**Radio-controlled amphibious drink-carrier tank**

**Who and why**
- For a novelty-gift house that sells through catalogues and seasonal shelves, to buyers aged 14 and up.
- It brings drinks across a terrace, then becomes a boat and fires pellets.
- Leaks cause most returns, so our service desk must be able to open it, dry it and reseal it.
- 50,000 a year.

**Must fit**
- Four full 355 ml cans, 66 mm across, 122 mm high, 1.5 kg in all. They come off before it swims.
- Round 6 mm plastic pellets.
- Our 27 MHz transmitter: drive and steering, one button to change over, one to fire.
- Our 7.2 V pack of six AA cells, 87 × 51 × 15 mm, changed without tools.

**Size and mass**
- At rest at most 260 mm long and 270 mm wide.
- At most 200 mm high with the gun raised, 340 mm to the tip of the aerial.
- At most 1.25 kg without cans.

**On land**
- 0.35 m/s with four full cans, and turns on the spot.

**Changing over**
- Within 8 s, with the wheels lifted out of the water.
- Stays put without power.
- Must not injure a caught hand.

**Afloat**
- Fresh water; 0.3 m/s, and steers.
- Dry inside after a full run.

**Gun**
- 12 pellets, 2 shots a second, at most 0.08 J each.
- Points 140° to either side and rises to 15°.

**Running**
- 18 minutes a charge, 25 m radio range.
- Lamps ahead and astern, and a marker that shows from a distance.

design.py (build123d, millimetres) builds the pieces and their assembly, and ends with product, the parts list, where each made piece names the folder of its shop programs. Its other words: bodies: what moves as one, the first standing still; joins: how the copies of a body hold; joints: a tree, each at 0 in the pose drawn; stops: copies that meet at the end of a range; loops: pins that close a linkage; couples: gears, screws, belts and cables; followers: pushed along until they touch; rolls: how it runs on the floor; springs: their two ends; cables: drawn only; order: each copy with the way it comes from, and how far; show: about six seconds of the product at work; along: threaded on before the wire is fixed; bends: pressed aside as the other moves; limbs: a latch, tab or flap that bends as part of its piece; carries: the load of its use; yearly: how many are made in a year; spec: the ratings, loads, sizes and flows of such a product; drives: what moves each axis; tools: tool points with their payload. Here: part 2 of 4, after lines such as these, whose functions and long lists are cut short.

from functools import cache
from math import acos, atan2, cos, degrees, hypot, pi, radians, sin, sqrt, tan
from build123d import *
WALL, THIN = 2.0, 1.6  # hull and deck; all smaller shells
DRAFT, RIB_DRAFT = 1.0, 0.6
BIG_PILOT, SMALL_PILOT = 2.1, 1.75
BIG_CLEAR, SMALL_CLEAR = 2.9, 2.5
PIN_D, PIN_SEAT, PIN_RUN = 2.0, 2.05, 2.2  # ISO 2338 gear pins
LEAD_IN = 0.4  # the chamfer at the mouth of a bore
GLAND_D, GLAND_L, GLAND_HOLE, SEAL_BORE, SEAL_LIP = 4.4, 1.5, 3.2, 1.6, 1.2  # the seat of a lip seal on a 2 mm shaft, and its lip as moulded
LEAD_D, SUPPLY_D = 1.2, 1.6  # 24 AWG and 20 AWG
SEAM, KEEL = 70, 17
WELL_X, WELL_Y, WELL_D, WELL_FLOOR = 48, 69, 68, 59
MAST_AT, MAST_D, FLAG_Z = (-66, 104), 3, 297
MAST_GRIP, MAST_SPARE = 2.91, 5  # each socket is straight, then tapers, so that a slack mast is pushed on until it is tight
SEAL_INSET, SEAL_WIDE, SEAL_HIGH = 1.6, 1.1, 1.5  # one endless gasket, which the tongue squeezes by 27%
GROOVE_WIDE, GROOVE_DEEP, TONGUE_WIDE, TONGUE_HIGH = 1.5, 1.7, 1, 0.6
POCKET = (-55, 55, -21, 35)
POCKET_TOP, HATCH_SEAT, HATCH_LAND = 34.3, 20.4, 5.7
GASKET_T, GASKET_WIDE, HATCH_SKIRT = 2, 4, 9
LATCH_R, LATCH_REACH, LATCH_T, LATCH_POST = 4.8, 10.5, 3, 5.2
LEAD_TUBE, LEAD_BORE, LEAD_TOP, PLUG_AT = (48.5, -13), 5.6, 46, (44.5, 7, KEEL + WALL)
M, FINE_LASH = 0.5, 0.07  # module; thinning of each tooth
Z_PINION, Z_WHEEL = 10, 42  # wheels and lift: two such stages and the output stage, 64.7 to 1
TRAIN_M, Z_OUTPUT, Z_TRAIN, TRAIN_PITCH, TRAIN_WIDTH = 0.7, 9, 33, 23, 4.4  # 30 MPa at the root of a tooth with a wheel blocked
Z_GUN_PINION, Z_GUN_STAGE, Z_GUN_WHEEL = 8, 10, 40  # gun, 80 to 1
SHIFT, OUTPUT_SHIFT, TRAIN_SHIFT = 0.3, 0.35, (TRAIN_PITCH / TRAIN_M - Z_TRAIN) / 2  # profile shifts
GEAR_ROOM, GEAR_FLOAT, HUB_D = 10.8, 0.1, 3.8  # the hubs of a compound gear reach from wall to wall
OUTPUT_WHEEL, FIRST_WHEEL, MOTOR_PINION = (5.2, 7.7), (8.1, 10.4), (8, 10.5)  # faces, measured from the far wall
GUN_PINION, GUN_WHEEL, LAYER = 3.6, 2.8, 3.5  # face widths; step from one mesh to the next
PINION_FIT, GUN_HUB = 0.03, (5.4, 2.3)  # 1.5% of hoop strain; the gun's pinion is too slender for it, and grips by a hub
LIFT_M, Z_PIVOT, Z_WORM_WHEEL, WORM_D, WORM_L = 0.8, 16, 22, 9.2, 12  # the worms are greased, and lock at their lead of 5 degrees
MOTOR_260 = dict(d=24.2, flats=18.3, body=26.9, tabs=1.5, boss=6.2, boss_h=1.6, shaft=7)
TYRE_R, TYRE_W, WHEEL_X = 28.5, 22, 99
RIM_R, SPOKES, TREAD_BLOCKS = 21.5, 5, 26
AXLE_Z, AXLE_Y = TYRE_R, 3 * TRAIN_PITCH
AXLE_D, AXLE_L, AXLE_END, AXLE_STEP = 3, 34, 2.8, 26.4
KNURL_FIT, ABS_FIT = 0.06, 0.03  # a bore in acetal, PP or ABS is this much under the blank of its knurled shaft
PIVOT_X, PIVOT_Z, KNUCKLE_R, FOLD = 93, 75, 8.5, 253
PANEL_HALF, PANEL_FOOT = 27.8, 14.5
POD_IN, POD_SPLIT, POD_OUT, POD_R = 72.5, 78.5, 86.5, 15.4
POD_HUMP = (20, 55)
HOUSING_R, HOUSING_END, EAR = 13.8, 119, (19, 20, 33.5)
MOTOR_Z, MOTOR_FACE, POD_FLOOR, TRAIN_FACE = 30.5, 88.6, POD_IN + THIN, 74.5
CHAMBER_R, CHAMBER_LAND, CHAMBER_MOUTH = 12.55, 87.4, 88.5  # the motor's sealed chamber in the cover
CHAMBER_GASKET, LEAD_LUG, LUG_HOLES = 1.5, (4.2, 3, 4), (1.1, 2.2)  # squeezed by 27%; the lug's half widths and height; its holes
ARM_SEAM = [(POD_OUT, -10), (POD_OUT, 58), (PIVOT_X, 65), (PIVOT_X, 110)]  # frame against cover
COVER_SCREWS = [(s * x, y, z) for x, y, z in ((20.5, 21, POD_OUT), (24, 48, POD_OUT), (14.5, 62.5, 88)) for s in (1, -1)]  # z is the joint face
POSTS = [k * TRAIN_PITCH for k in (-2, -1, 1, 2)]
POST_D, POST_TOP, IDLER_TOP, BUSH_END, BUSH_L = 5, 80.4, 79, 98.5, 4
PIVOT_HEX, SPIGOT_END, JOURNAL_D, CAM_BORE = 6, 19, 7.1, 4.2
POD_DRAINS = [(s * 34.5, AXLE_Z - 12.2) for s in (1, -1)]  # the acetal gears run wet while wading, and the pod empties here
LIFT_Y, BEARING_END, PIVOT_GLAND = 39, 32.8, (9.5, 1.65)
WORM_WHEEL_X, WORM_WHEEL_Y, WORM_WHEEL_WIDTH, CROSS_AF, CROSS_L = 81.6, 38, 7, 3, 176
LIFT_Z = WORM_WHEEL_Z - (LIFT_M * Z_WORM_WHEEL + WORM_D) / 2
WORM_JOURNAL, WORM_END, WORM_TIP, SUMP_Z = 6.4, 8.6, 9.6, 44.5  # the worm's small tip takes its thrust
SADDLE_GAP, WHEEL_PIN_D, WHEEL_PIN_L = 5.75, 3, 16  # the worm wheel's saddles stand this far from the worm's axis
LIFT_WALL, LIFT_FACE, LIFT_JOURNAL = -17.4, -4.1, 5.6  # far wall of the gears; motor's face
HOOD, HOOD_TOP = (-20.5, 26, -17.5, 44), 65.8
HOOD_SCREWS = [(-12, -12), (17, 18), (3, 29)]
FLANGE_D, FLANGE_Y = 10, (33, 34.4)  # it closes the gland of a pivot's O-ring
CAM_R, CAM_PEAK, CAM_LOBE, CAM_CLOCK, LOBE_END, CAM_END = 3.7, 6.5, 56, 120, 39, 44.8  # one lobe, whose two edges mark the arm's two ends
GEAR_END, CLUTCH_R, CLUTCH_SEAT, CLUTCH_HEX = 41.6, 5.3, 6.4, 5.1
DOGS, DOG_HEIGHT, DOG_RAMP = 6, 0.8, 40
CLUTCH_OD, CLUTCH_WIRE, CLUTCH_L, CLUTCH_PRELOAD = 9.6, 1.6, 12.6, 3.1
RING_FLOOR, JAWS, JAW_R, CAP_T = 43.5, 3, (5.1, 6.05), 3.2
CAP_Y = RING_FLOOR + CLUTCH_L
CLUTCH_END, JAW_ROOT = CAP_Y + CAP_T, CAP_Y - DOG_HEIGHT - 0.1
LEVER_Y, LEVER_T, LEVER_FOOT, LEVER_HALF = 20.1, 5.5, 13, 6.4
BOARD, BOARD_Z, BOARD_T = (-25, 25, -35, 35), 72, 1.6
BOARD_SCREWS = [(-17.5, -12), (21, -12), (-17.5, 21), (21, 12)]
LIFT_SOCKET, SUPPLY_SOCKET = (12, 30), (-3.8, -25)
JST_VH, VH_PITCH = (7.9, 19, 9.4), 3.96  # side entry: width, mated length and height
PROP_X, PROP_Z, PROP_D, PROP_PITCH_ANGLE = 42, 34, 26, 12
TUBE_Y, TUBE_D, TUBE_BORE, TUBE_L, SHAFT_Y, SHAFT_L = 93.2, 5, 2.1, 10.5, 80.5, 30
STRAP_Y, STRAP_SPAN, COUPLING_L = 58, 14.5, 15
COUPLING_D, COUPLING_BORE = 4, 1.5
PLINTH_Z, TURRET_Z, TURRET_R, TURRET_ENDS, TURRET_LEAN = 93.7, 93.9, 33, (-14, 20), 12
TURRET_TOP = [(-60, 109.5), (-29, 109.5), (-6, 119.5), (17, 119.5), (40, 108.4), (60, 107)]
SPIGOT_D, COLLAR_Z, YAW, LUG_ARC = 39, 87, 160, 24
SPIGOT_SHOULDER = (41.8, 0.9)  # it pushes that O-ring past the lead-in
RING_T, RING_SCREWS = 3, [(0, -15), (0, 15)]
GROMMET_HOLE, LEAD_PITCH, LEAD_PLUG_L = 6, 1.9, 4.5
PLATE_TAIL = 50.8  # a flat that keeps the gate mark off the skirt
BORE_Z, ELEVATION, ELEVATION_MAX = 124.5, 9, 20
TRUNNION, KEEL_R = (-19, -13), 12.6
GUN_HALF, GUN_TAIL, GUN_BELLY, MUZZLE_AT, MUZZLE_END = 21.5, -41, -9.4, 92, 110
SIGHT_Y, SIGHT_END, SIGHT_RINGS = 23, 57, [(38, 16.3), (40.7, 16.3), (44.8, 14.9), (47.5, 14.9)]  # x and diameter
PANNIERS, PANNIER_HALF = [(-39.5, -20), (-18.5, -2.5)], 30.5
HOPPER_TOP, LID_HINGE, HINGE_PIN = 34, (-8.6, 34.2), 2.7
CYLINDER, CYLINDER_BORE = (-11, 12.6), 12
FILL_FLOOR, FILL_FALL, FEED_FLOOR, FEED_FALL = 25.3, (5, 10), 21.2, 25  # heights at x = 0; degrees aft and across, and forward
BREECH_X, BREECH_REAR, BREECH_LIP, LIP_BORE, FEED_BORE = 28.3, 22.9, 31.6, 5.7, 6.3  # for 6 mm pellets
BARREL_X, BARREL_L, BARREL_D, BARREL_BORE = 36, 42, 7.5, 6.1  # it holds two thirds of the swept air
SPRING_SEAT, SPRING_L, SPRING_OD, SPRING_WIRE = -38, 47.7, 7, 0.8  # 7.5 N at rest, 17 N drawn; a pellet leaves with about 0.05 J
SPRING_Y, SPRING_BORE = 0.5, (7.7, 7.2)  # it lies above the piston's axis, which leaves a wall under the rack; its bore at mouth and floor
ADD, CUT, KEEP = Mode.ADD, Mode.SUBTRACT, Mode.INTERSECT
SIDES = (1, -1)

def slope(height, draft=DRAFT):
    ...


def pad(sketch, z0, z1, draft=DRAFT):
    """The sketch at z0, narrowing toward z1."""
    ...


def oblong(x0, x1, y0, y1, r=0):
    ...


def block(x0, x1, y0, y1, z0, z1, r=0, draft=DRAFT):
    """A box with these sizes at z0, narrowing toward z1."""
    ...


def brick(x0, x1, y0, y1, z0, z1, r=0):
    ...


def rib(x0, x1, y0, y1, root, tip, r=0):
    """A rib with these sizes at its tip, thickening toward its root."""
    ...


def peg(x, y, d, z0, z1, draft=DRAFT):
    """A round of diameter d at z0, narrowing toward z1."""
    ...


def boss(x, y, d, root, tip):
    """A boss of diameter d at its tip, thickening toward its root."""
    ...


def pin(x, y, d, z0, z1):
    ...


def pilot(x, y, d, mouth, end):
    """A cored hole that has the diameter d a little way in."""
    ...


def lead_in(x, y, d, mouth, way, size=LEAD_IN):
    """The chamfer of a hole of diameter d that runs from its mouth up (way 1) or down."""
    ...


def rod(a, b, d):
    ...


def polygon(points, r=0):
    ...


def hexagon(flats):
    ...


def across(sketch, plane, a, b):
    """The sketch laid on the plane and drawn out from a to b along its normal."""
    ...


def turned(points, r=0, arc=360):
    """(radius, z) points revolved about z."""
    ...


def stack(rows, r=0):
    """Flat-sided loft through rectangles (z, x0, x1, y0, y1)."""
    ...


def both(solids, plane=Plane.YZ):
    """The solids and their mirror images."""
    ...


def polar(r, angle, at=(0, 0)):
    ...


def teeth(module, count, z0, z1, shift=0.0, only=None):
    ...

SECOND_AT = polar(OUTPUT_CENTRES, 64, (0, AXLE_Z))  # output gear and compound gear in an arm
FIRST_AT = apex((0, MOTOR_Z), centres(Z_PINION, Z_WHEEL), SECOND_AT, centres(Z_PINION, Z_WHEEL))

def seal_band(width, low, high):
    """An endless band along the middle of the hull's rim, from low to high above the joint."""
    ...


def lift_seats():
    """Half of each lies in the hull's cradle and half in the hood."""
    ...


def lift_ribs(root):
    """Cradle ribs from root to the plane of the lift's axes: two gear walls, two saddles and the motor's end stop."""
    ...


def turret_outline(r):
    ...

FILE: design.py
def make_flag():
    def cloth(z, thick):
        wave = [(0, 1.6), (0.6, 8), (-0.4, 16), (-3, 24), (-4.5, 31)]
        with BuildLine(Plane.XY.offset(z)) as line:
            sides = [Spline([(x + s * thick / 2, y + (thick * 0.4 if y > 30 else 0)) for x, y in wave]) for s in SIDES]
            Line(sides[0] @ 0, sides[1] @ 0)
            Line(sides[0] @ 1, sides[1] @ 1)
        return line.wire()
    with BuildPart() as flag:
        add([peg(0, 0, 5.5, -19, end, RIB_DRAFT) for end in (-21.5, 1.6)])
        add(Solid.make_loft([cloth(-19, 1.7), cloth(0, 1.2)], ruled=True))
        add([boss(0, 0, MAST_D + 0.1, -22, -13), pin(0, 0, MAST_GRIP, -13, -MAST_SPARE), peg(0, 0, MAST_GRIP, -MAST_SPARE, 0, 2)], mode=CUT)
    return flag.part


def round_pocket(margin):
    """The battery pocket's outline, grown by a margin, with its corner radius."""
    return *(edge + s * margin for edge, s in zip(POCKET, (-1, 1, -1, 1))), max(2 + margin, 0.5)


def make_hatch():
    """Its skirt locates and stiffens it. The gasket is stuck in the groove between skirt and lip."""
    with BuildPart() as hatch:
        with BuildSketch():
            add(oblong(*round_pocket(HATCH_LAND - 0.3)))
        extrude(amount=HATCH_SEAT - KEEL - 0.1)
        add(pad(oblong(*round_pocket(GASKET_WIDE + 0.4)), WALL, HATCH_SKIRT, 0), mode=CUT)
        add(pad(oblong(*round_pocket(-0.1)), WALL, HATCH_SKIRT))
        chamfer(hatch.faces().sort_by(Axis.Z)[-1].edges(), LEAD_IN)
        add(pad(oblong(*round_pocket(-1.5)), HATCH_SKIRT + 0.1, WALL, RIB_DRAFT), mode=CUT)
        add([brick(x, x + 1.5, -3, 17, -1, 0.5, 0.5) for x in (-50, -46, -42)], mode=CUT)  # thumb grip
    return hatch.part


def make_hatch_latch():
    """A turn button; z runs down from the keel. The ramps of its nose draw the hatch onto the gasket, which then holds it by friction."""
    ramp = polygon([(1.6, -0.01), (5, -0.01), (5, 1.3)])
    with BuildPart() as latch:
        with BuildSketch():
            Circle(LATCH_R)
            add(oblong(0, LATCH_REACH, -4.2, 4.2, 2))
        extrude(amount=LATCH_T)
        add(block(LATCH_R + 0.2, LATCH_REACH - 0.3, -1, 1, LATCH_T, 2 * LATCH_T, 0.6))  # finger grip
        add(both([across(ramp, Plane.YZ, LATCH_R - 0.3, LATCH_REACH + 1)], Plane.XZ), mode=CUT)
        add([pin(0, 0, LATCH_POST + 0.25, -1, 5), lead_in(0, 0, LATCH_POST + 0.25, 0, 1)], mode=CUT)
    return latch.part


def gasket_outlines():
    return round_pocket(GASKET_WIDE), round_pocket(0)


def make_hatch_gasket():
    """Self-adhesive closed-cell sponge, squeezed by 30%."""
    outer, inner = gasket_outlines()
    with BuildPart() as gasket:
        with BuildSketch():
            add(oblong(*outer))
            add(oblong(*inner), mode=CUT)
        extrude(amount=GASKET_T)
    return gasket.part


def make_deck_gasket():
    """Silicone of 30 Shore. It lies in the groove all round the hull, over the towers and along the bays."""
    with BuildPart() as gasket:
        add(seal_band(SEAL_WIDE, -GROOVE_DEEP, SEAL_HIGH - GROOVE_DEEP))
    return gasket.part


def lead_plug(bore, lead, pitch, rows=1):
    """Squeezed in a bore, with a hole of its own for each lead."""
    r = bore / 2 + 0.15
    with BuildPart() as plug:
        add(turned([(0, 0), (r, 0), (r, LEAD_PLUG_L - 0.7), (r - 0.25, LEAD_PLUG_L), (0, LEAD_PLUG_L)]))
        with BuildSketch():
            with GridLocations(pitch, pitch, 2, rows):
                Circle(lead / 2)
        extrude(amount=LEAD_PLUG_L, mode=CUT)
    return plug.part


@cache
def make_shaft_seal():
    """Its greased lip points along z, to the water. It follows the shaft's play, and drags with about 0.2 mN m."""
    rim, tip = GLAND_D / 2 + 0.15, SEAL_BORE / 2
    with BuildPart() as seal:
        add(turned([(1.35, 0), (rim - 0.2, 0), (rim, 0.2), (rim, GLAND_L - 0.2), (rim - 0.2, GLAND_L), (1.8, GLAND_L), (1.7, 0.55), (1.45, 0.55),
                    (tip + 0.25, SEAL_LIP), (tip, SEAL_LIP), (tip, SEAL_LIP - 0.25)]))
    return seal.part


def make_pivot_plug():
    return lead_plug(CAM_BORE, LEAD_D, LEAD_PITCH)


def make_tube_plug():
    return lead_plug(LEAD_BORE, SUPPLY_D, SUPPLY_D + 0.8)


def make_grommet():
    return lead_plug(GROMMET_HOLE, LEAD_D, LEAD_PITCH, 2)


# ---- Wheel arms
ARM_SECTION = Plane((0, 0, 0), x_dir=(0, 0, 1), z_dir=(-1, 0, 0))  # its x is the arm's z


def pod(z0, z1, wall=0.0):
    """The gear pod's outline at z0, narrowing toward z1."""
    with BuildSketch() as beam:
        with Locations((0, AXLE_Z)):
            SlotCenterToCenter(2 * AXLE_Y, 2 * (POD_R - wall))
    half, top = POD_HUMP
    return [pad(beam.sketch, z0, z1), block(wall - half, half - wall, AXLE_Z - 8, top - wall, z0, z1, 12 - wall)]


def arm_ends(z1, wall=0.0):
    """The foot and the ends of the flank panel, narrowing from the seam toward z1."""
    return block(wall - PANEL_HALF, PANEL_HALF - wall, PANEL_FOOT + wall, 95, POD_OUT - 1 if z1 > PIVOT_X else PIVOT_X + 1, z1)


def panel(z1, wall=0.0):
    """The flank panel with its knuckle."""
    r = KNUCKLE_R - wall
    with BuildSketch() as profile:
        with Locations((PIVOT_X, PIVOT_Z)):
            Circle(r)
            Rectangle(2 * r, PIVOT_Z, align=(Align.CENTER, Align.MAX))
    return across(profile.sketch, ARM_SECTION, -40, 40) & arm_ends(z1, wall)


def cover_side():
    return across(polygon([*ARM_SEAM, (140, 110), (140, -10)]), ARM_SECTION, -110, 110)


def knuckle_ends(root):
    """Bulkheads that back the knuckle's ends, and the hexagon sockets for the pivots."""
    backs = both([rib(LEVER_Y - 1.8, LEVER_Y - 0.2, PIVOT_Z - 7, 90, root, PIVOT_X)])
    axis = Location(Plane.YZ.shift_origin((0, PIVOT_Z, PIVOT_X)))
    return backs, both([axis * pivot_socket(PANEL_HALF + 1, SPIGOT_END - 2), axis * lead_in(0, 0, PIVOT_HEX + 0.5, PANEL_HALF, -1)])


def pivot_socket(z0, z1):
    """It follows the taper of a pivot's hexagon, 0.06 clear."""
    return pad(hexagon(PIVOT_HEX + 0.06 + 2 * (z0 - PANEL_HALF - 0.1) * tan(radians(RIB_DRAFT))), z0, z1, RIB_DRAFT)


@cache
def make_pod_case():
    seats = [(*at, PIN_SEAT, 4.4) for at in (FIRST_AT, SECOND_AT)] + [(s * AXLE_Y, AXLE_Z, AXLE_D + 0.2, 6.4) for s in SIDES]
    with BuildPart() as case:
        add(pod(POD_SPLIT, POD_IN))
        add(pod(POD_SPLIT + 0.01, POD_FLOOR, THIN), mode=CUT)
        # the cheeks of the clasp at each end
        add(both([block(AXLE_Y + POD_R - 1.2, AXLE_Y + POD_R + 0.7, AXLE_Z + s * 2, AXLE_Z + s * 3.2, POD_SPLIT, POD_IN + 1.5) for s in SIDES]))
        # idler posts, of which the outer four are the frame's dowels; seats of pins and axles
        for x in (0, *POSTS):
            top = POST_TOP if x else IDLER_TOP
            add([peg(x, AXLE_Z, POST_D + 0.05, POD_FLOOR, top - 0.3, RIB_DRAFT), peg(x, AXLE_Z, POST_D - 0.1, top - 0.3, top, 45)])
        add([pin(x, y, outer, POD_IN - 1.3, POD_IN + 1) for x, y, _, outer in seats])
        add([s for x, y, d, _ in seats for s in (pin(x, y, d, POD_IN - 0.2, 85), lead_in(x, y, d, POD_FLOOR, -1, 0.3))], mode=CUT)
        add([pilot(x, AXLE_Z, SMALL_CLEAR, POST_TOP + 0.1, 70) for x in POSTS] + [pilot(0, AXLE_Z, 2, POST_TOP, POD_FLOOR)], mode=CUT)
        add([pin(x, y, 2.4, POD_IN - 1, POD_FLOOR + 1) for x, y in POD_DRAINS], mode=CUT)
    return case.part


@cache
def make_arm_frame():
    inner = POD_OUT - THIN
    backs, sockets = knuckle_ends(inner)
    with BuildPart() as frame:
        add(panel(80) - cover_side())
        add((panel(80, WALL) & brick(-40, 40, 58, 90, POD_OUT, 100)).cut(*backs), mode=CUT)
        add(pod(POD_OUT, POD_SPLIT, -slope(POD_OUT - POD_SPLIT)))
        add(pod(POD_SPLIT - 0.01, inner, THIN), mode=CUT)
        # clasp tongues
        add(both([block(AXLE_Y + POD_R - 1.2, AXLE_Y + POD_R + 1.5, AXLE_Z - 3.3, AXLE_Z + 3.3, POD_OUT, POD_SPLIT),
                  block(AXLE_Y + POD_R + 0.1, AXLE_Y + POD_R + 1.3, AXLE_Z - 1.8, AXLE_Z + 1.8, POD_SPLIT, POD_SPLIT - 3)]))
        # axle bosses, sockets for the pod's posts, a keeper for the middle idler, and ledges for the pivot lever
        add([boss(s * AXLE_Y, AXLE_Z, 9, POD_OUT, BUSH_END) for s in SIDES] + [boss(x, AXLE_Z, 7.6, inner, IDLER_TOP + 0.1) for x in POSTS])
        add([rib(-4, 4, AXLE_Z - 9.6, AXLE_Z - 8.4, inner, IDLER_TOP + 0.1), *both([rib(LEVER_Y + 1, PANEL_HALF - 1, PIVOT_Z - LEVER_FOOT - 1.5, PIVOT_Z - LEVER_FOOT - 0.15, POD_OUT - 1, POD_OUT + 1.4)])])
        # the floor of the motor's chamber: a land for the gasket, a rim inside it, keys on the motor's flats, and the shaft's gland
        gland, flat = MOTOR_FACE - MOTOR_260["boss_h"] - 0.1, MOTOR_260["flats"] / 2 + 0.1
        add(Pos(0, MOTOR_Z) * turned([(0, POD_OUT), (CHAMBER_R + THIN, POD_OUT), (CHAMBER_R + THIN, CHAMBER_LAND), (CHAMBER_R - 0.1, CHAMBER_LAND), (CHAMBER_R - 0.2, MOTOR_FACE),
                                      (10.6, MOTOR_FACE), (10.5, CHAMBER_LAND), (4.8, CHAMBER_LAND), (4.7, MOTOR_FACE), (0, MOTOR_FACE)]))
        add(both([brick(2.8, 5.6, MOTOR_Z + s * flat, MOTOR_Z + s * (flat + 1.3), CHAMBER_LAND, MOTOR_FACE + 2.5) for s in SIDES]))
        add([pin(0, MOTOR_Z, MOTOR_260["boss"] + 0.08, gland, 95), lead_in(0, MOTOR_Z, MOTOR_260["boss"] + 0.08, MOTOR_FACE, -1, 0.3),
             pin(0, MOTOR_Z, GLAND_D, gland - GLAND_L + 0.1, 95), pin(0, MOTOR_Z, GLAND_HOLE, 83, 95), lead_in(0, MOTOR_Z, GLAND_D, gland, -1, 0.2)], mode=CUT)
        # bores
        add([p for x in (AXLE_Y, -AXLE_Y) for p in (boss(x, AXLE_Z, AXLE_D + 0.5, 100, 80), lead_in(x, AXLE_Z, AXLE_D + 0.6, inner, 1, 0.6),
                                                    pin(x, AXLE_Z, 5.92, BUSH_END - BUSH_L, 100), lead_in(x, AXLE_Z, 5.92, BUSH_END, -1))], mode=CUT)
        add([p for at in (FIRST_AT, SECOND_AT) for p in (pin(*at, PIN_SEAT, 78, POD_OUT), lead_in(*at, PIN_SEAT, inner, 1, 0.3))], mode=CUT)
        add([p for x in POSTS for p in (pilot(x, AXLE_Z, SMALL_PILOT, POST_TOP - 0.1, 88), pin(x, AXLE_Z, POST_D + 0.08, IDLER_TOP, POST_TOP),
                                        lead_in(x, AXLE_Z, POST_D + 0.08, IDLER_TOP + 0.1, 1, 0.3))], mode=CUT)
        add([boss(x, y, 7, POD_OUT - 1, z) for x, y, z in COVER_SCREWS if z > POD_OUT])
        add([p for x, y, z in COVER_SCREWS for p in (pin(x, y, SMALL_CLEAR, 83, 90), pin(x, y, 4.6, 83, z - THIN))] + sockets, mode=CUT)
        add(both([pin(12.5, 18, 2, inner - 1, POD_OUT + 1)]), mode=CUT)  # the room round the chamber drains into the pod
    return frame.part

def housing(z1, wall=0.0):
    """The lobed motor housing and the swell at its root."""
    half, low, high = EAR
    z0 = POD_OUT + 0.5 - wall
    swell = stack([(z0, wall - 23, 23 - wall, 16 + wall, 47.5 - wall), (100.5 - wall, wall - 22.6, 22.6 - wall, 16.3 + wall, 47.2 - wall),
                   (104.5 - wall, wall - 19.5, 19.5 - wall, 17 + wall, 44.8 - wall)], 10 - wall)
    return [peg(0, MOTOR_Z, 2 * (HOUSING_R + 0.5 - wall), z0, z1), block(wall - half - 0.4, half + 0.4 - wall, low + wall - 0.4, high - wall + 0.4, z0, z1, 2.4 - wall), swell]


def lead_lug(squeeze=0.0):
    """The swelling of the motor gasket through which the leads pass, or, squeezed, its notch."""
    foot, top, high = LEAD_LUG
    side = [(foot - 0.7 * squeeze, 0), (top - 0.7 * squeeze, high - squeeze)]
    return across(polygon([*side, *[(-x, z) for x, z in side[::-1]]]), Plane.XZ, -CHAMBER_R + 2, -CHAMBER_R - 2.6)


def lug_holes(reach=CHAMBER_R + 3):
    x, z = LUG_HOLES
    return [rod((s * x, CHAMBER_R - 0.6, z), (s * x, reach, z), LEAD_D) for s in SIDES]


def make_motor_gasket():
    """It seals the cover's chamber on the frame, and grips the motor's leads."""
    with BuildPart() as gasket:
        with BuildSketch():
            Circle(CHAMBER_R + CHAMBER_GASKET)
        extrude(amount=CHAMBER_GASKET)
        add(lead_lug() & pin(0, 0, 2 * (CHAMBER_R + 2.4), 0, 5))
        add([pin(0, 0, 2 * CHAMBER_R, -1, 5), *lug_holes()], mode=CUT)
    return gasket.part


@cache
def make_arm_cover():
    face = PIVOT_X + KNUCKLE_R
    backs, sockets = knuckle_ends(face)
    rest = MOTOR_FACE + MOTOR_260["body"]
    bore, ears, swell = housing(HOUSING_END - THIN, THIN)
    with BuildPart() as room:
        add([panel(110, THIN), ears, swell])
        add(backs + [boss(x, y, 4.8, 106, z) for x, y, z in COVER_SCREWS], mode=CUT)
        add(both([brick(LEVER_Y - 0.5, PANEL_HALF, PIVOT_Z - LEVER_FOOT - 0.5, PIVOT_Z - 8.5, PIVOT_X + LEVER_HALF + 0.1, face)]), mode=CUT)  # pads for the pivot lever
        # the wall of the motor's chamber, webbed to the foot and notched for the gasket's lug; ribs press the motor home
        add([boss(0, MOTOR_Z, 2 * (CHAMBER_R + THIN), 120, CHAMBER_MOUTH), rib(-7.5, 7.5, PANEL_FOOT, MOTOR_Z - 10, 106, CHAMBER_MOUTH)], mode=CUT)
        add(bore.cut(*[rib(-0.7, 0.7, MOTOR_Z + s * 5.2, MOTOR_Z + s * 15, 120, rest) for s in SIDES]))
        add(Pos(0, MOTOR_Z, CHAMBER_LAND) * lead_lug(CHAMBER_GASKET + CHAMBER_LAND - CHAMBER_MOUTH))
    with BuildPart() as cover:
        add(housing(HOUSING_END))
        chamfer(cover.faces().sort_by(Axis.Z)[-1].edges(), 0.7)
        add(panel(110) & cover_side())
        gill = polygon([(face - 0.3, 18.5), (face + 4.6, 18.5), (face + 0.7, PANEL_HALF - 0.9), (face - 0.3, PANEL_HALF - 0.9)])
        add(both([across(gill, Plane.ZX, y, y + 1.6) for y in (21, 24.4, 27.8)]))  # ribs from the housing's ears to the panel's ends
        add(room.part, mode=CUT)
        add([boss(x, y, 4.8, 106, z) & brick(-40, 40, 0, 90, 80, 96) for x, y, z in COVER_SCREWS if z > POD_OUT])
        add([pilot(x, y, SMALL_PILOT, z - 0.1, z + 9) for x, y, z in COVER_SCREWS] + sockets, mode=CUT)
        # panel lines, louvres and the rings on the housing's end
        add(brick(-22, 22, 50, 69, face - 0.4, 110, 3) - brick(-21.2, 21.2, 50.8, 68.2, 100, 111, 2.2), mode=CUT)
        add(both([brick(x, x + 0.8, 53, 66, face - 0.4, 110) for x in (11, 14, 17)]), mode=CUT)
        add([Pos(x, y, HOUSING_END) * turned([(r - 0.8, -0.4), (r, -0.4), (r, 1), (r - 0.8, 1)]) for x, y, r in ((0, MOTOR_Z, 10), (0, MOTOR_Z, 4), (14.6, 26.5, 2.4), (-14.6, 26.5, 2.4))], mode=CUT)
    return cover.part


@cache
def make_rim():
    half = TYRE_W / 2
    with BuildPart() as rim:
        with BuildSketch(Plane.XZ):
            Polygon((0, half - 0.4), (4.6, half - 0.4), (5.2, half - 1.2), (8, half - 1.2), (8.8, half - 2.2), (19.6, half - 0.9), (20.4, half), (22.5, half), (22.5, half - 1.2),
                    (RIM_R + 0.1, half - 1.2), (RIM_R - 0.1, 0.5 - half), (RIM_R - 1.5, 0.5 - half), (RIM_R - 1.85, half - 3), (3.7, half - 4), (3.6, 0), (0, 0), align=None)
        revolve(axis=Axis.Z)
        with BuildSketch(Plane.XY.offset(4)):
            with PolarLocations(0, SPOKES):
                Polygon(polar(9.6, -17), polar(18.6, -23), polar(19.2, 0), polar(18.6, 23), polar(9.6, 17), align=None)
            fillet(vertices(), 1.3)
        extrude(amount=10, mode=CUT)
        add([pin(*polar(6.6, 36 + k * 360 / SPOKES), 1.9, half - 2, half - 0.4) for k in range(SPOKES)])  # wheel nuts
        add(turned([(21.1, half - 0.3), (21.7, half - 0.3), (21.7, half + 1), (21.1, half + 1)]), mode=CUT)  # the ring on the flange
        add([pin(0, 0, AXLE_END - ABS_FIT, -1, 8), lead_in(0, 0, AXLE_END, 0, 1, 0.3)], mode=CUT)
    return rim.part


@cache
def make_tyre():
    half, depth, rows = TYRE_W / 2, 0.8, (-12, -4.6, 0, 4.6, 12)
    with BuildSketch(Plane.XZ) as section:
        with BuildLine():
            Polyline((RIM_R + 2.6, -half), (RIM_R - 0.05, -half), (RIM_R - 0.05, 2.2 - half), (RIM_R + 1.6, 2.2 - half))
            ThreePointArc((RIM_R + 1.6, 2.2 - half), (TYRE_R - 3.6, -6.2), (TYRE_R - 2.7, -2))
            Line((TYRE_R - 2.7, -2), (TYRE_R - 2.7, 2))
            ThreePointArc((TYRE_R - 2.7, 2), (TYRE_R - 3.5, 5.6), (RIM_R + 1.6, half - 3))
            Polyline((RIM_R + 1.6, half - 3), (RIM_R + 0.12, half - 3), (RIM_R + 0.12, half - 1.2), (22.7, half - 1.2), (22.7, half - 0.5), (RIM_R + 2.6, half - 0.5))
            ThreePointArc((RIM_R + 2.6, half - 0.5), (TYRE_R - 1.5, 7), (TYRE_R, 1.5))
            Line((TYRE_R, 1.5), (TYRE_R, -1.5))
            ThreePointArc((TYRE_R, -1.5), (TYRE_R - 1.5, -7.3), (RIM_R + 2.6, -half))
        make_face()
    floor = polygon([(RIM_R + 1.7, -12), (TYRE_R - 2.2, -7), (TYRE_R - depth, -2), (TYRE_R - depth, 2), (TYRE_R - 2.2, 6.7), (RIM_R + 1.7, 11.5), (32, 12), (32, -12)])
    groove = lambda z0, z1, arc: Solid.revolve(Plane.XZ * (floor & oblong(20, 33, z0, z1)).face(), arc, Axis.Z)
    with BuildPart() as tyre:
        revolve(section.sketch, Axis.Z)
        add([turned([(r, z - 0.35), (30, min(z, 1.35 * z) - 0.5), (30, max(z, 1.35 * z) + 0.5), (r, z + 0.35)]) for z, r in zip(rows[1:-1], (TYRE_R - 2.05, TYRE_R - 1.2, TYRE_R - 2.05))], mode=CUT)
        slots = [Rot(0, 0, (k % 2 + 0.3) * 180 / TREAD_BLOCKS) * groove(a + 0.1, b - 0.1, 3.2) for k, (a, b) in enumerate(zip(rows, rows[1:]))]
        add([Rot(0, 0, k * 360 / TREAD_BLOCKS) * s for k in range(TREAD_BLOCKS) for s in slots], mode=CUT)
    return tyre.part


def shaft_profile(d, length):
    """Half the section of a shaft that is pointed at both ends."""
    r, point = d / 2, d / 10
    return [(0, 0), (r - point, 0), (r, point), (r, length - point), (r - point, length), (0, length)]


def axle_profile():
    return [*shaft_profile(AXLE_D, AXLE_L)[:3], (AXLE_D / 2, AXLE_STEP - 0.2), (AXLE_END / 2, AXLE_STEP), *shaft_profile(AXLE_END, AXLE_L)[3:]]


def make_axle():
    """Knurled under gear and rim. The rim's end is stepped down so that its knurl passes the bush."""
    with BuildPart() as axle:
        add(turned(axle_profile()))
    return axle.part


# ---- Gears and shafts
def train_gear(hub, z0, z1):
    """A wheel of the output stage with a sunk web and a hub from z0 to z1."""
    with BuildPart() as wheel:
        add(teeth(TRAIN_M, Z_TRAIN, 0, TRAIN_WIDTH, TRAIN_SHIFT))
        add(peg(0, 0, 16.6, TRAIN_WIDTH + 0.1, 1.8), mode=CUT)
        add([pin(0, 0, hub, z0, 2), peg(0, 0, hub, 2, z1, RIB_DRAFT)])
    return wheel.part


@cache
def make_idler():
    with BuildPart() as idler:
        add(train_gear(7.6, -0.3, IDLER_TOP - TRAIN_FACE))
        add([pin(0, 0, POST_D + 0.25, -1, 10), lead_in(0, 0, POST_D + 0.25, -0.3, 1, 0.3)], mode=CUT)
    return idler.part


AXLE_HUB = POD_FLOOR + GEAR_ROOM - TRAIN_FACE - 0.2


@cache
def make_axle_gear():
    with BuildPart() as wheel:
        add(train_gear(7, -0.2, AXLE_HUB))
        add([pin(0, 0, AXLE_D - KNURL_FIT, -1, 12), lead_in(0, 0, AXLE_D, AXLE_HUB, -1, 0.3)], mode=CUT)
    return wheel.part


LIFT_TRAIN = LIFT_WALL + TRAIN_FACE - POD_FLOOR
LIFT_HUB = (LIFT_WALL + GEAR_FLOAT - LIFT_TRAIN, LIFT_WALL + GEAR_ROOM - GEAR_FLOAT - LIFT_TRAIN)


@cache
def make_lift_gear():
    """It slides freely along the cross shaft; the cradle's walls locate it by its hub."""
    z0, z1 = LIFT_HUB
    with BuildPart() as wheel:
        add(train_gear(7.2, z0, z1))
        add([peg(0, 0, LIFT_JOURNAL, z0, z0 - 2.7), peg(0, 0, LIFT_JOURNAL, z1, z1 + 2.7)])
        add([pad(hexagon(CROSS_AF + 0.08), z0 - 3, TRAIN_WIDTH, 0), pad(hexagon(CROSS_AF + 0.08 + 2 * slope(z1 + 3 - TRAIN_WIDTH)), z1 + 3, TRAIN_WIDTH)], mode=CUT)
        add([lead_in(0, 0, CROSS_AF + 0.1, z0 - 2.7, 1), lead_in(0, 0, CROSS_AF + 0.4, z1 + 2.7, -1, 0.2)], mode=CUT)
    return wheel.part


def compound(pinion, wheel):
    """A pinion under a wheel, with hubs to both walls; z runs from the far wall."""
    low, high = GEAR_FLOAT, GEAR_ROOM - GEAR_FLOAT
    with BuildPart() as gears:
        add([pinion, teeth(M, Z_WHEEL, *wheel), boss(0, 0, HUB_D, wheel[0], low), boss(0, 0, HUB_D, wheel[0], high)])
        add(turned([(3.6, wheel[1] - 0.9), (8.3, wheel[1] - 0.9), (8.4, 12), (3.5, 12)]), mode=CUT)
        add([pin(0, 0, PIN_RUN, -1, 12), lead_in(0, 0, PIN_RUN, low, 1, 0.2)], mode=CUT)
    return gears.part


@cache
def make_compound_gear():
    return compound(teeth(M, Z_PINION, OUTPUT_WHEEL[0], FIRST_WHEEL[0], SHIFT), FIRST_WHEEL)


@cache
def make_output_gear():
    return compound(teeth(TRAIN_M, Z_OUTPUT, GEAR_FLOAT + 0.2, OUTPUT_WHEEL[0], OUTPUT_SHIFT), OUTPUT_WHEEL)


@cache
def make_pinion():
    z0, z1 = MOTOR_PINION
    with BuildPart() as pinion:
        add(teeth(M, Z_PINION, z0, z1, SHIFT))
        add([pin(0, 0, PIN_D - PINION_FIT, 0, 12), lead_in(0, 0, PIN_D, z1, -1, 0.2)], mode=CUT)
    return pinion.part


@cache
def make_gun_gear():
    with BuildPart() as gears:
        add([teeth(M, Z_GUN_STAGE, 0, GUN_PINION, SHIFT), teeth(M, Z_GUN_WHEEL, GUN_PINION, GUN_PINION + GUN_WHEEL)])
        add(turned([(2.8, 5.3), (7.8, 5.3), (7.9, 7), (2.7, 7)]), mode=CUT)
        add([pin(0, 0, PIN_RUN, -1, 8), lead_in(0, 0, PIN_RUN, 0, 1, 0.2)], mode=CUT)
    return gears.part


@cache
def make_gun_pinion():
    """Only the plain hub grips the shaft; under the teeth the bore is a slip fit."""
    d, length = GUN_HUB
    with BuildPart() as pinion:
        add([teeth(M, Z_GUN_PINION, 0, 4, SHIFT), pin(0, 0, d, -length, 0)])
        add([pin(0, 0, PIN_D - PINION_FIT, -length, 0), pin(0, 0, PIN_SEAT, -0.2, 4), lead_in(0, 0, PIN_D, -length, 1, 0.2)], mode=CUT)
    return pinion.part


def pivot_shank():
    """Hexagon spigot, journal and flange; z is the distance from the middle of the arm."""
    point = turned([(0, SPIGOT_END), (PIVOT_HEX / 2 - 0.5, SPIGOT_END), (PIVOT_HEX, SPIGOT_END + PIVOT_HEX), (PIVOT_HEX, 30), (0, 30)])
    return [pad(hexagon(PIVOT_HEX), PANEL_HALF + 0.1, SPIGOT_END, RIB_DRAFT) & point, peg(0, 0, JOURNAL_D + 0.05, FLANGE_Y[0], PANEL_HALF + 0.1, RIB_DRAFT), pin(0, 0, FLANGE_D, *FLANGE_Y)]


def dogs(room=0.0):
    """Radial ridges on the pivot gear's aft face, or with room over their crests, their grooves."""
    half = lambda high: 0.25 + (DOG_HEIGHT - high) / tan(radians(DOG_RAMP))
    section = polygon([(s * half(high), GEAR_END + high) for s, high in ((-1, 0), (1, 0), (1, DOG_HEIGHT + room), (-1, DOG_HEIGHT + room))])
    return [Rot(0, 0, 360 / DOGS * k) * across(section, Plane.YZ, 2.6, CLUTCH_R + 1) for k in range(DOGS)]


@cache
def make_pivot_shaft():
    with BuildPart() as pivot:
        add(pivot_shank())
        add([peg(0, 0, CLUTCH_SEAT, FLANGE_Y[1], CAP_Y, RIB_DRAFT), pad(hexagon(CLUTCH_HEX), CAP_Y, CLUTCH_END, RIB_DRAFT)])
        add([pilot(0, 0, BIG_PILOT, CLUTCH_END + 0.1, GEAR_END - 1), peg(0, 0, 2.6, SPIGOT_END - 0.1, GEAR_END - 2.5, RIB_DRAFT)], mode=CUT)  # a web between them keeps water out
    return pivot.part


@cache
def make_pivot_gear():
    with BuildPart() as wheel:
        add(dogs())
        add(pin(0, 0, 2 * CLUTCH_R, 30, 50), mode=KEEP)
        add(teeth(LIFT_M, Z_PIVOT, FLANGE_Y[1], GEAR_END))
        add([pin(0, 0, CLUTCH_SEAT + 0.2, 30, 50), lead_in(0, 0, CLUTCH_SEAT + 0.2, FLANGE_Y[1], 1, 0.3)], mode=CUT)
    return wheel.part


def jaws(section, gap):
    """The section, swept over every other share of the clutch's rim, less a gap in degrees."""
    return [Rot(0, 0, (180 + 360 * k) / JAWS + gap / 2) * turned(section, arc=180 / JAWS - gap) for k in range(JAWS)]


@cache
def make_clutch_ring():
    """Grooved for the gear's dogs. It houses the spring, and slides on jaws at its rim, where their friction is least."""
    (inner, outer), root, bore = JAW_R, JAW_ROOT, CLUTCH_SEAT / 2 + 0.05
    lean, tip = slope(root - RING_FLOOR, RIB_DRAFT), slope(CLUTCH_END - root, RIB_DRAFT)
    with BuildPart() as ring:
        add(turned([(bore, GEAR_END + 0.1), (CLUTCH_R, GEAR_END + 0.1), (outer - lean, RING_FLOOR - 0.7), (outer, root), (outer - tip, CLUTCH_END),
                    (inner + tip, CLUTCH_END), (inner - lean, RING_FLOOR), (bore, RING_FLOOR)]))
        add(dogs(0.15) + jaws([(4, root), (7, root), (7, CLUTCH_END + 1), (4, CLUTCH_END + 1)], -1), mode=CUT)
    return ring.part


@cache
def make_clutch_cap():
    """It takes the ring's torque to the shaft, and seats the spring."""
    inner, outer = JAW_R
    with BuildPart() as cap:
        add(peg(0, 0, 2 * inner - 0.3, CAP_Y, CLUTCH_END, RIB_DRAFT))
        add(jaws([(inner - 1, CAP_Y), (outer, CAP_Y), (outer - slope(CAP_T, RIB_DRAFT), CLUTCH_END), (inner - 1, CLUTCH_END)], 1))
        add([pad(hexagon(CLUTCH_HEX + 0.05), CAP_Y - 0.1, CLUTCH_END + 0.1, RIB_DRAFT), lead_in(0, 0, CLUTCH_HEX + 0.3, CAP_Y, 1, 0.3)], mode=CUT)
    return cap.part


def make_pivot_lever():
    """It bears on both walls of the arm, so that the lift's torque doesn't prise the knuckle open. x is up."""
    end = LEVER_Y + LEVER_T
    with BuildPart() as lever:
        with BuildSketch(Plane.XY.offset(end)):
            Circle(6.2)
            Polygon((0, -5.6), (-9, -LEVER_HALF), (-LEVER_FOOT, -LEVER_HALF), (-LEVER_FOOT, LEVER_HALF), (-9, LEVER_HALF), (0, 5.6), align=None)
        extrude(amount=-LEVER_T, taper=RIB_DRAFT)
        add([pivot_socket(end + 0.1, LEVER_Y - 0.1), lead_in(0, 0, PIVOT_HEX + 0.3, end, -1), block(-10.8, -6.2, -4, 4, end + 0.1, LEVER_Y - 0.1, 1)], mode=CUT)
    return lever.part


def make_clutch_spring():
    return tube(CLUTCH_OD, CLUTCH_OD - 2 * CLUTCH_WIRE, CLUTCH_L)


@cache
def make_pivot_cam():
    """Hollow for the motor's leads. Its lobe lies about +x."""
    with BuildPart() as pivot:
        add(pivot_shank())
        with BuildSketch(Plane.XY.offset(FLANGE_Y[0])):
            with BuildLine():
                crest = CenterArc((0, 0), CAM_PEAK, -CAM_LOBE / 2, CAM_LOBE)
                Polyline(crest @ 1, polar(CAM_R - 0.2, CAM_LOBE / 2 + 55), polar(CAM_R - 0.2, -CAM_LOBE / 2 - 55), crest @ 0)
            make_face()
        extrude(amount=LOBE_END - FLANGE_Y[0], taper=RIB_DRAFT)
        add(peg(0, 0, 2 * CAM_R, FLANGE_Y[1], CAM_END, RIB_DRAFT))
        add([peg(0, 0, CAM_BORE, CAM_END, SPIGOT_END - 0.1, RIB_DRAFT), lead_in(0, 0, CAM_BORE, CAM_END, -1, 0.3)], mode=CUT)
    return pivot.part


WHEEL_HUB = [LIFT_Y + s * (SADDLE_GAP - 0.2) - WORM_WHEEL_Y for s in SIDES]


@cache
def make_worm_wheel():
    with BuildPart() as wheel:
        add(teeth(LIFT_M, Z_WORM_WHEEL, -WORM_WHEEL_WIDTH / 2, WORM_WHEEL_WIDTH / 2))
        add([peg(0, 0, 11.6, s * 4, s * 1.4) for s in SIDES], mode=CUT)
        add([peg(0, 0, 6.6, 0, end) for end in WHEEL_HUB])
        add([pin(0, 0, WHEEL_PIN_D + 0.15, -8, 8), lead_in(0, 0, WHEEL_PIN_D + 0.15, WHEEL_HUB[1], 1, 0.3)], mode=CUT)
    return wheel.part


def worm_bore():
    """The cross shaft is pressed in until it meets the floor."""
    return pad(hexagon(CROSS_AF - 0.06), -30, CROSS_L / 2 - WORM_WHEEL_X, 0) + lead_in(0, 0, CROSS_AF + 0.2, -WORM_END, 1, 0.5)


@cache
def make_right_worm():
    """Right-handed, single start; +z points outboard."""
    lead, pitch, r = pi * LIFT_M, WORM_D / 2, WORM_JOURNAL / 2
    root, tip = pitch - 1.25 * LIFT_M, pitch + 0.9 * LIFT_M
    half = lambda r: lead / 4 + 0.12 + (r - pitch) * tan(radians(20))
    section = Plane.XZ * polygon([(root, -half(root)), (tip + 0.2, -half(tip + 0.2)), (tip + 0.2, half(tip + 0.2)), (root, half(root))]).face()
    groove = Solid.sweep(section, Wire([Edge.make_helix(lead, lead, pitch)]), is_frenet=True)
    with BuildPart() as worm:
        with Locations(Rot(0, 0, 45)):
            Cylinder(tip, WORM_L)
        chamfer(worm.edges().filter_by(GeomType.CIRCLE), LIFT_M * 1.5)
        for k in range(-3, 3):
            add(Pos(0, 0, k * lead) * groove, mode=CUT)
        add(turned([(0, -WORM_END), (r, -WORM_END), (r, WORM_END), (1.5, WORM_TIP), (0, WORM_TIP)]))
        add(worm_bore(), mode=CUT)
    return worm.part


@cache
def make_left_worm():
    with BuildPart() as worm:
        add(make_right_worm())
        mirror(about=Plane.XZ, mode=Mode.REPLACE)
    return worm.part


def cross_point(end):
    """(radius, z) of the chamfer at one end of the cross shaft."""
    return [(CROSS_AF / 2 - 0.2, end * CROSS_L / 2), (CROSS_AF / 2 + 0.3, end * (CROSS_L / 2 - 0.8))]


def make_cross_shaft():
    with BuildPart() as shaft:
        extrude(hexagon(CROSS_AF), CROSS_L / 2, both=True)
        add(turned([(0, -CROSS_L / 2), *cross_point(-1), *cross_point(1)[::-1], (0, CROSS_L / 2)]), mode=KEEP)
    return shaft.part


def hood_form():
    """One corner gives way to a can well."""
    return block(*HOOD, LIFT_Z, HOOD_TOP, 1.5) - pin(WELL_X, WELL_Y, WELL_D + 2 * THIN + 2, LIFT_Z, HOOD_TOP)


@cache
def make_lift_hood():
    x0, x1, y0, y1 = HOOD
    roof = HOOD_TOP - THIN
    with BuildPart() as hood:
        add(hood_form())
        # open at the stern for the lift gear and at the side for the motor's leads
        room = block(x0 + THIN, x1 + 5, y0 + THIN, y1 + 5, LIFT_Z - 0.01, roof)
        add(room.cut(*lift_ribs(HOOD_TOP), *[boss(x, y, 8.4, HOOD_TOP, LIFT_Z) for x, y in HOOD_SCREWS]), mode=CUT)
        add([boss(x, y, 5, roof + 0.5, BOARD_Z) for x, y in BOARD_SCREWS])
        add(lift_seats() + [pilot(x, y, SMALL_PILOT, BOARD_Z + 0.1, roof + 0.9) for x, y in BOARD_SCREWS], mode=CUT)
        add([s for x, y in HOOD_SCREWS for s in (boss(x, y, 5.6, 70, LIFT_Z + WALL), pin(x, y, BIG_CLEAR, 45, 60))], mode=CUT)
    return hood.part


def make_receiver_board():
    """The receiver."""
    with BuildPart() as board:
        with BuildSketch():
            add(oblong(*BOARD))
            with Locations(*BOARD_SCREWS):
                Circle(1.25, mode=CUT)
            with Locations(SUPPLY_SOCKET), GridLocations(VH_PITCH, 0, 2, 1):
                Circle(0.85, mode=CUT)
        extrude(amount=BOARD_T)
    return board.part


# ---- Water drive
def make_motor_strap():
    with BuildPart() as strap:
        with BuildSketch():
            SlotCenterToCenter(2 * STRAP_SPAN, 9)
            with Locations((STRAP_SPAN, 0), (-STRAP_SPAN, 0)):
                Circle(BIG_CLEAR / 2, mode=CUT)
        extrude(amount=WALL)
    return strap.part


def blades(hand, z0, z1, margin=0.0):
    """Three ellipses, each from z0 to z1 across its pitched plane."""
    with BuildSketch() as outline:
        with Locations((PROP_D / 2 - 5.8, 0)):
            Ellipse(5.8 + margin, 5 + margin)
    blade = pad(outline.sketch, -4, 6, 0) & Rot(hand * PROP_PITCH_ANGLE, 0, 0) * brick(0, 20, -12, 12, z0, z1)
    return [Rot(0, 0, 120 * k) * blade for k in range(3)]


@cache
def make_propeller(hand):
    with BuildPart() as propeller:
        add(turned([(0, -3.5), (2.9, -3.5), (2.8, 2.6), (1.6, 4.6), (0.8, 5), (0, 5)]))
        add(blades(hand, -0.5, 0.5))
        add(pin(0, 0, PIN_D - KNURL_FIT, -4, 3.2), mode=CUT)
    return propeller.part


def make_left_propeller():
    return make_propeller(1)


def make_right_propeller():
    return make_propeller(-1)


def make_propeller_guard():
    """z runs aft from the end of the hull's stern boss. The ring stands well off the transom, so that water reaches the propeller."""
    r = PROP_D / 2 + 1
    with BuildPart() as guard:
        add(turned([(r, 0), (r + 1.8, 0), (r + 1.65, 13), (r + 0.2, 13)]))
        add(turned([(4.08, -5), (5.4, -5), (5.5, 0), (5.45, 1.4), (TUBE_D / 2 + 0.2, 1.4), (TUBE_D / 2 + 0.2, 0), (3.97, 0)]))
        add([Rot(0, 0, 90 + 120 * k) * block(4.3, r + 0.8, -1, 1, 0, 2.8) for k in range(3)])
    return guard.part


def tube(d, bore, length):
    with BuildPart() as piece:
        with BuildSketch():
            Circle(d / 2)
            Circle(bore / 2, mode=CUT)
        extrude(amount=length)
    return piece.part


def make_propeller_shaft():
    """Polished for its seal, and knurled under the propeller."""
    with BuildPart() as shaft:
        add(turned(shaft_profile(PIN_D, SHAFT_L)))
    return shaft.part


def make_stern_tube():
    return tube(TUBE_D, TUBE_BORE, TUBE_L)


def make_coupling():
    return tube(COUPLING_D, COUPLING_BORE, COUPLING_L)


# ---- Turret
GUN = Location(Plane((0, 0, BORE_Z), x_dir=(0, -cos(radians(ELEVATION)), sin(radians(ELEVATION))), z_dir=(-1, 0, 0)))
_, TRUNNION_Y, TRUNNION_Z = (GUN * Pos(*TRUNNION)).position
SKIRT_X = TURRET_R - slope(TRUNNION_Z - TURRET_Z, TURRET_LEAN)  # the skirt's face at the trunnions
SOCKET_D, SOCKET_FLOOR = 8.8, 16.5
SKIRT_ARCH = [(13, 88), (12, 95), (-2, 108), (-10.5, 107.5), (-12.5, 88)]


def skirt_form():
    return pad(turret_outline(TURRET_R), TURRET_Z, 122, TURRET_LEAN) - across(polygon([*TURRET_TOP, (60, 130), (-60, 130)]), Plane.YZ, -40, 40)


@cache
def make_turret_skirt():
    with BuildPart() as skirt:
        add(skirt_form())
        add(pad(turret_outline(TURRET_R - 1.7), TURRET_Z - 0.01, 123, TURRET_LEAN), mode=CUT)
        # the arches let the motor housings swing past
        add(both([Location(Plane.YZ) * pad(polygon(SKIRT_ARCH, 3.5), 40, 26)]), mode=CUT)
        add(rod((-40, TRUNNION_Y, TRUNNION_Z), (40, TRUNNION_Y, TRUNNION_Z), SOCKET_D - 0.1), mode=CUT)
    return skirt.part


@cache
def make_turret_plate():
    top = TURRET_Z + THIN
    with BuildPart() as plate:
        add(pad(turret_outline(TURRET_R - 1.75), TURRET_Z, top, TURRET_LEAN))
        add(both([brick(28.6, 40, -11, 11, 90, 100)]) + [brick(-10, 10, PLATE_TAIL, 60, 90, 100)], mode=CUT)
        add(both([block(25.8, 28.2, -13, 8, top, 103, draft=5)]))  # splash walls behind the arches
        add(both([brick(8, 14, -20, -18, top, TRUNNION_Z - KEEL_R + slope(14, RIB_DRAFT) / 2)]))  # the gun rests on these when level
        raised = GUN * Pos(*TRUNNION) * Rot(0, 0, ELEVATION_MAX - ELEVATION) * Pos(*TRUNNION).inverse()
        add(rib(-21, 21, 35.4, 37.2, top, 107) - raised * brick(-60, 0, GUN_BELLY, 20, -30, 30))  # and on this wall when raised
        add(peg(0, 0, SPIGOT_D + 0.05, TURRET_Z, COLLAR_Z - 0.2, RIB_DRAFT))
        add(peg(0, 0, SPIGOT_SHOULDER[0], TURRET_Z, TURRET_Z - SPIGOT_SHOULDER[1]))
        add(peg(0, 0, SPIGOT_D - 3.4, COLLAR_Z - 0.2, TURRET_Z), mode=CUT)
        add([boss(x, y, 6.4, TURRET_Z, COLLAR_Z - 0.2) for x, y in RING_SCREWS])
        # the floor is closed but for the grommet's tube, which widens above it so that the leads can follow the gun
        foot, mouth = COLLAR_Z - 0.2, COLLAR_Z - 0.2 + LEAD_PLUG_L
        add(turned([(0, foot), (4.5, foot), (4.6, mouth - 0.8), (7.6, TURRET_Z), (0, TURRET_Z)]))
        add(turned([(0, foot), (GROMMET_HOLE / 2, foot), (GROMMET_HOLE / 2 + 0.04, mouth), (7.2, top), (0, top)]), mode=CUT)
        add([pilot(x, y, BIG_PILOT, COLLAR_Z - 0.3, TURRET_Z + 0.4) for x, y in RING_SCREWS], mode=CUT)
    return plate.part


def make_turret_ring():
    """It holds the turret down and the grommet up, and its lug meets a rib of the deck at both ends of the turn."""
    with BuildPart() as ring:
        with BuildSketch():
            Circle(25.8)
            Circle(GROMMET_HOLE / 2 - 0.6, mode=CUT)
            with Locations(*RING_SCREWS):
                Circle(BIG_CLEAR / 2, mode=CUT)
        extrude(amount=RING_T)
        add(lead_in(0, 0, GROMMET_HOLE - 1.2, 0, 1, 2), mode=CUT)
        add(Rot(0, 0, -90 - LUG_ARC / 2) * turned([(23.3, RING_T), (25.7, RING_T), (25.7, RING_T + 2.5), (23.3, RING_T + 2.5)], arc=LUG_ARC))
    return ring.part


TRUNNION_DISC = Pos(0, 0, SKIRT_X + 0.05) * Rot(-TURRET_LEAN, 0, 0)


def make_trunnion():
    """z is the distance from the centre line; the disc lies on the skirt's slope."""
    with BuildPart() as trunnion:
        add(TRUNNION_DISC * Pos(0, -0.5, 0) * turned([(0, 0), (10, 0), (9.5, 1.5), (8.4, 2.2), (0, 2.6)]))
        add([peg(0, 0, SOCKET_D - 0.15, SKIRT_X + 1.2, 19.2, 0.55), pin(0, 0, 6.4, SOCKET_FLOOR + 0.3, 20)])
        add(peg(0, 0, 3.8, SOCKET_FLOOR, SKIRT_X), mode=CUT)
    return trunnion.part


# ---- Gun
def along_bore(points, y=0.0):
    """(radius, x) points revolved about a line parallel to the bore."""
    return Pos(0, y, 0) * Rot(0, 90, 0) * turned(points)


@cache
def gun_form(t=0.0):
    """One half of the gun, or with a wall t, its room."""
    def lump(rows, r=0):
        rows = [(z - t if k == len(rows) - 1 else z - 0.4 * t, x0 + t, x1 - t, y0 + t, y1 - t) for k, (z, x0, x1, y0, y1) in enumerate(rows)]
        return stack([(-bool(t), *rows[0][1:]), *rows[1:]], r and r - t)
    breech = lump([(0, -14, 38, -10, 21), (10, -13.8, 37.8, -9.8, 20.8), (15.5, -13.7, 37.3, -9.7, 16.5), (GUN_HALF - 2, -13.6, 36.5, -9.6, 9.8), (GUN_HALF, -13.5, 34.5, -8.5, 9.3)], 3)
    hopper = lump([(0, -12, 27.5, 17, HOPPER_TOP), (12.5 - t / 2, -11.8, 27.3, 17.3, HOPPER_TOP - 0.25), (13 - t / 2, -11.7, 27.2, 21.8, HOPPER_TOP - 0.5), (18.7, -11.5, 26.5, 22.3, 30.2)], 2.2)
    pannier = [lump([(0, x0, x1, 1.3, 13), (29.2, x0 + 0.5, x1 - 0.5, 1.8, 12.5), (PANNIER_HALF, x0 + 1.7, x1 - 1.7, 2.6, 11.7)], 2.2) for x0, x1 in PANNIERS]
    pannier += [block(t - 36, -6 - t, 2.6 + 0.8 * t, 11.7 - 0.8 * t, -bool(t), 29 - 0.9 * t)]
    with BuildSketch() as keel:
        with Locations(TRUNNION):
            Circle(KEEL_R - t)
        add(oblong(TRUNNION[0], 22.6 - t, TRUNNION[1] - KEEL_R + t, -1, 0))
    drum = along_bore([(0, GUN_TAIL + t), (21.7 - t, GUN_TAIL + 0.7 + t), (22.5 - t, GUN_TAIL + 1.6 + t), (22.5 - t, GUN_TAIL + 6 - t), (20.5 - t, GUN_TAIL + 6.4 - t), (20.3 - t, -11 - 0.35 * t), (0, -10.5 - 0.35 * t)], 4)
    drum &= block(-60, 0, GUN_BELLY + t, 40, -0.8 * bool(t), 30)
    shroud = along_bore([(0, 33), (12 - t, 33.5), (12 - t, 44), (11.4 - t, 44.5), (11.4 - t, 64), (10.6 - t, 68), (7 - t, 88), (7 - t, MUZZLE_AT - t), (5.5 - t, MUZZLE_AT + 0.1 - t), (5.5 - t, 98 - t), (0, 98.2 - t)])
    shroud &= block(20, 120, -9.6 + t, 40, -0.8 * bool(t), 30)
    cheek = stack([(-bool(t), 34, 84 - t, t - 4, 4 - t), (7.5 - t, 34.2, 83 - t, t - 3.9, 3.9 - t), (13 - t, 34.4, 62 - t, t - 3.6, 3.6 - t)])
    sight = along_bore([(0, 22), (9.2 - t, 22.5), (9.2 - t, 33), (7.8 - t, 37), (7.8 - t, 43), (7.1 - t, 43.5), (7.1 - t, 50), (7.5 - t, 50.5), (7.5 - t, SIGHT_END - 1 - t), (6.5 - t, SIGHT_END - t), (0, SIGHT_END + 0.3 - t)], SIGHT_Y)
    sight &= brick(0, 70, 0, 40, -bool(t), 20)
    bridge = block(33, 50 - t, 6, 19, -bool(t), 4.5 - t)
    with BuildPart() as form:
        for solid in (breech, drum, hopper, *pannier, pad(keel.sketch, -bool(t), GUN_HALF - t, RIB_DRAFT), shroud, cheek, sight, bridge):
            add(solid)
    return form.part


def hinge_gap():
    return block(-14, -4, 31.3, 40, -1, 4.7)


def feed_floor(x):
    return FEED_FLOOR - x * tan(radians(FEED_FALL))


def strut(points):
    """A rib with this outline at a shell's parting."""
    return pad(polygon(points), 0, GUN_HALF, -RIB_DRAFT)

def gun_half(inner, seats):
    """One shell on the +z side, with the ribs and seats that are its own. All inside it is."""
    x0, x1 = CYLINDER
    barrel_end = BARREL_X + BARREL_L + 0.1
    with BuildPart() as room:
        add(gun_form(THIN))
        # piston rail; the channel and stops that hold the cylinder's fin; the hopper's rest
        add([rib(-40, x0 - 1.4, 6.1, 7.4, 30, 1.3), rib(x0 - 0.2, x1 + 0.2, 8.4, 9.7, 30, 1.05), rib(x0 - 0.2, x1 + 0.2, 12.1, 13.3, 30, -2),
             rib(x0 - 1.5, x0 - 0.15, 6.1, 13.4, 30, -2), rib(x1 + 0.15, x1 + 1.5, 3.4, 13, 30, -2), rib(9, 10.3, 13, feed_floor(10.3) - 1.5, 30, -2)], mode=CUT)
        # breech and barrel saddles, lamp bulkheads, trunnion socket
        add([rib(25.1, 26.4, -7.2, 4.6, 30, -2), rib(38.5, 39.8, -12, 12, 30, -2), rib(60, 61.3, -13, 13, 30, -2), rib(barrel_end - 1, barrel_end + 1.3, -13, 13, 30, -2),
             rib(47.2, 48.5, 14, 32, 30, -2), rib(52.4, 53.6, 14, 32, 30, -2), boss(*TRUNNION, SOCKET_D + 3, 30, SOCKET_FLOOR - THIN), *inner], mode=CUT)
    fins = [block(x, x + 2.2, 5, 30, 0, 30, draft=0.6) & stack([(8, -5, 40, 5, 22.2), (13, -5, 40, 5, 21.7), (18, -5, 40, 5, 17.6), (GUN_HALF - 0.1, -5, 40, 5, 10.5)]) for x in (0, 6.4, 12.8, 19.2, 25.6, 32)]
    with BuildPart() as shell:
        add(gun_form())
        add(fins)
        # rings on the sight and ahead of the drum's rim, a bar on the drum, and a pad on the shroud's cheek
        rings = [rod((x, SIGHT_Y, 0), (x + 1.1, SIGHT_Y, 0), d) for x, d in SIGHT_RINGS] + [rod((GUN_TAIL + 8, 4, 0), (GUN_TAIL + 9.6, 4, 0), 42.6)]
        add([ring & brick(-60, 60, 2, 40, 0, 30) for ring in rings])
        add([block(-28.5, -15, 18, 19.6, 12, 15.8, 0.6), block(39, 58, -2.9, 2.9, 12, 14.2, 1.5, 20)])
        add(pin(*LID_HINGE, 5.4, 4.7, 7.6))  # lid lug
        add(room.part, mode=CUT)
        # sunk panels, rows of dimples
        add([brick(x0 + 3.6, x1 - 3.6, 4.4, 9.9, PANNIER_HALF - 0.4, 32, 0.8) for x0, x1 in PANNIERS], mode=CUT)
        add(brick(0, 31, -0.5, 7.6, GUN_HALF - 0.5, 30, 1) - brick(3, 28, 1.6, 5.5, 15, 31, 0.8), mode=CUT)
        add([brick(x, x + 3.2, -7.6, -2.6, GUN_HALF - 0.5, 30, 1.2) for x in range(-8, 32, 9)], mode=CUT)
        add([brick(x, x + 3.4, 23.6, 28.4, 18.25, 30, 1.2) for x in range(-6, 22, 8)], mode=CUT)
        add([hinge_gap(), pin(*LID_HINGE, HINGE_PIN + 0.1, 4, 6.7)], mode=CUT)
        bore = lambda a, b, d, y=0: rod((a, y, 0), (b, y, 0), d)
        add([bore(GUN_TAIL - 1, GUN_TAIL + 3, 4.1, SPRING_Y), bore(SPRING_SEAT - 1.3, SPRING_SEAT, 8.6, SPRING_Y), bore(BREECH_REAR, 41, 10.9), rod((BREECH_X, 0, 0), (BREECH_X, 6, 0), 10.5),
             bore(59, barrel_end, BARREL_D + 0.05), bore(barrel_end, 81, 6.8), bore(81, 100, 8), bore(46, 50, 3.1, SIGHT_Y), bore(51, 60, 8.2, SIGHT_Y),
             rod((-1, -27, 0), (-1, -22, 0), 5), boss(*TRUNNION, SOCKET_D - 0.03, 30, SOCKET_FLOOR), *seats], mode=CUT)
    return shell.part
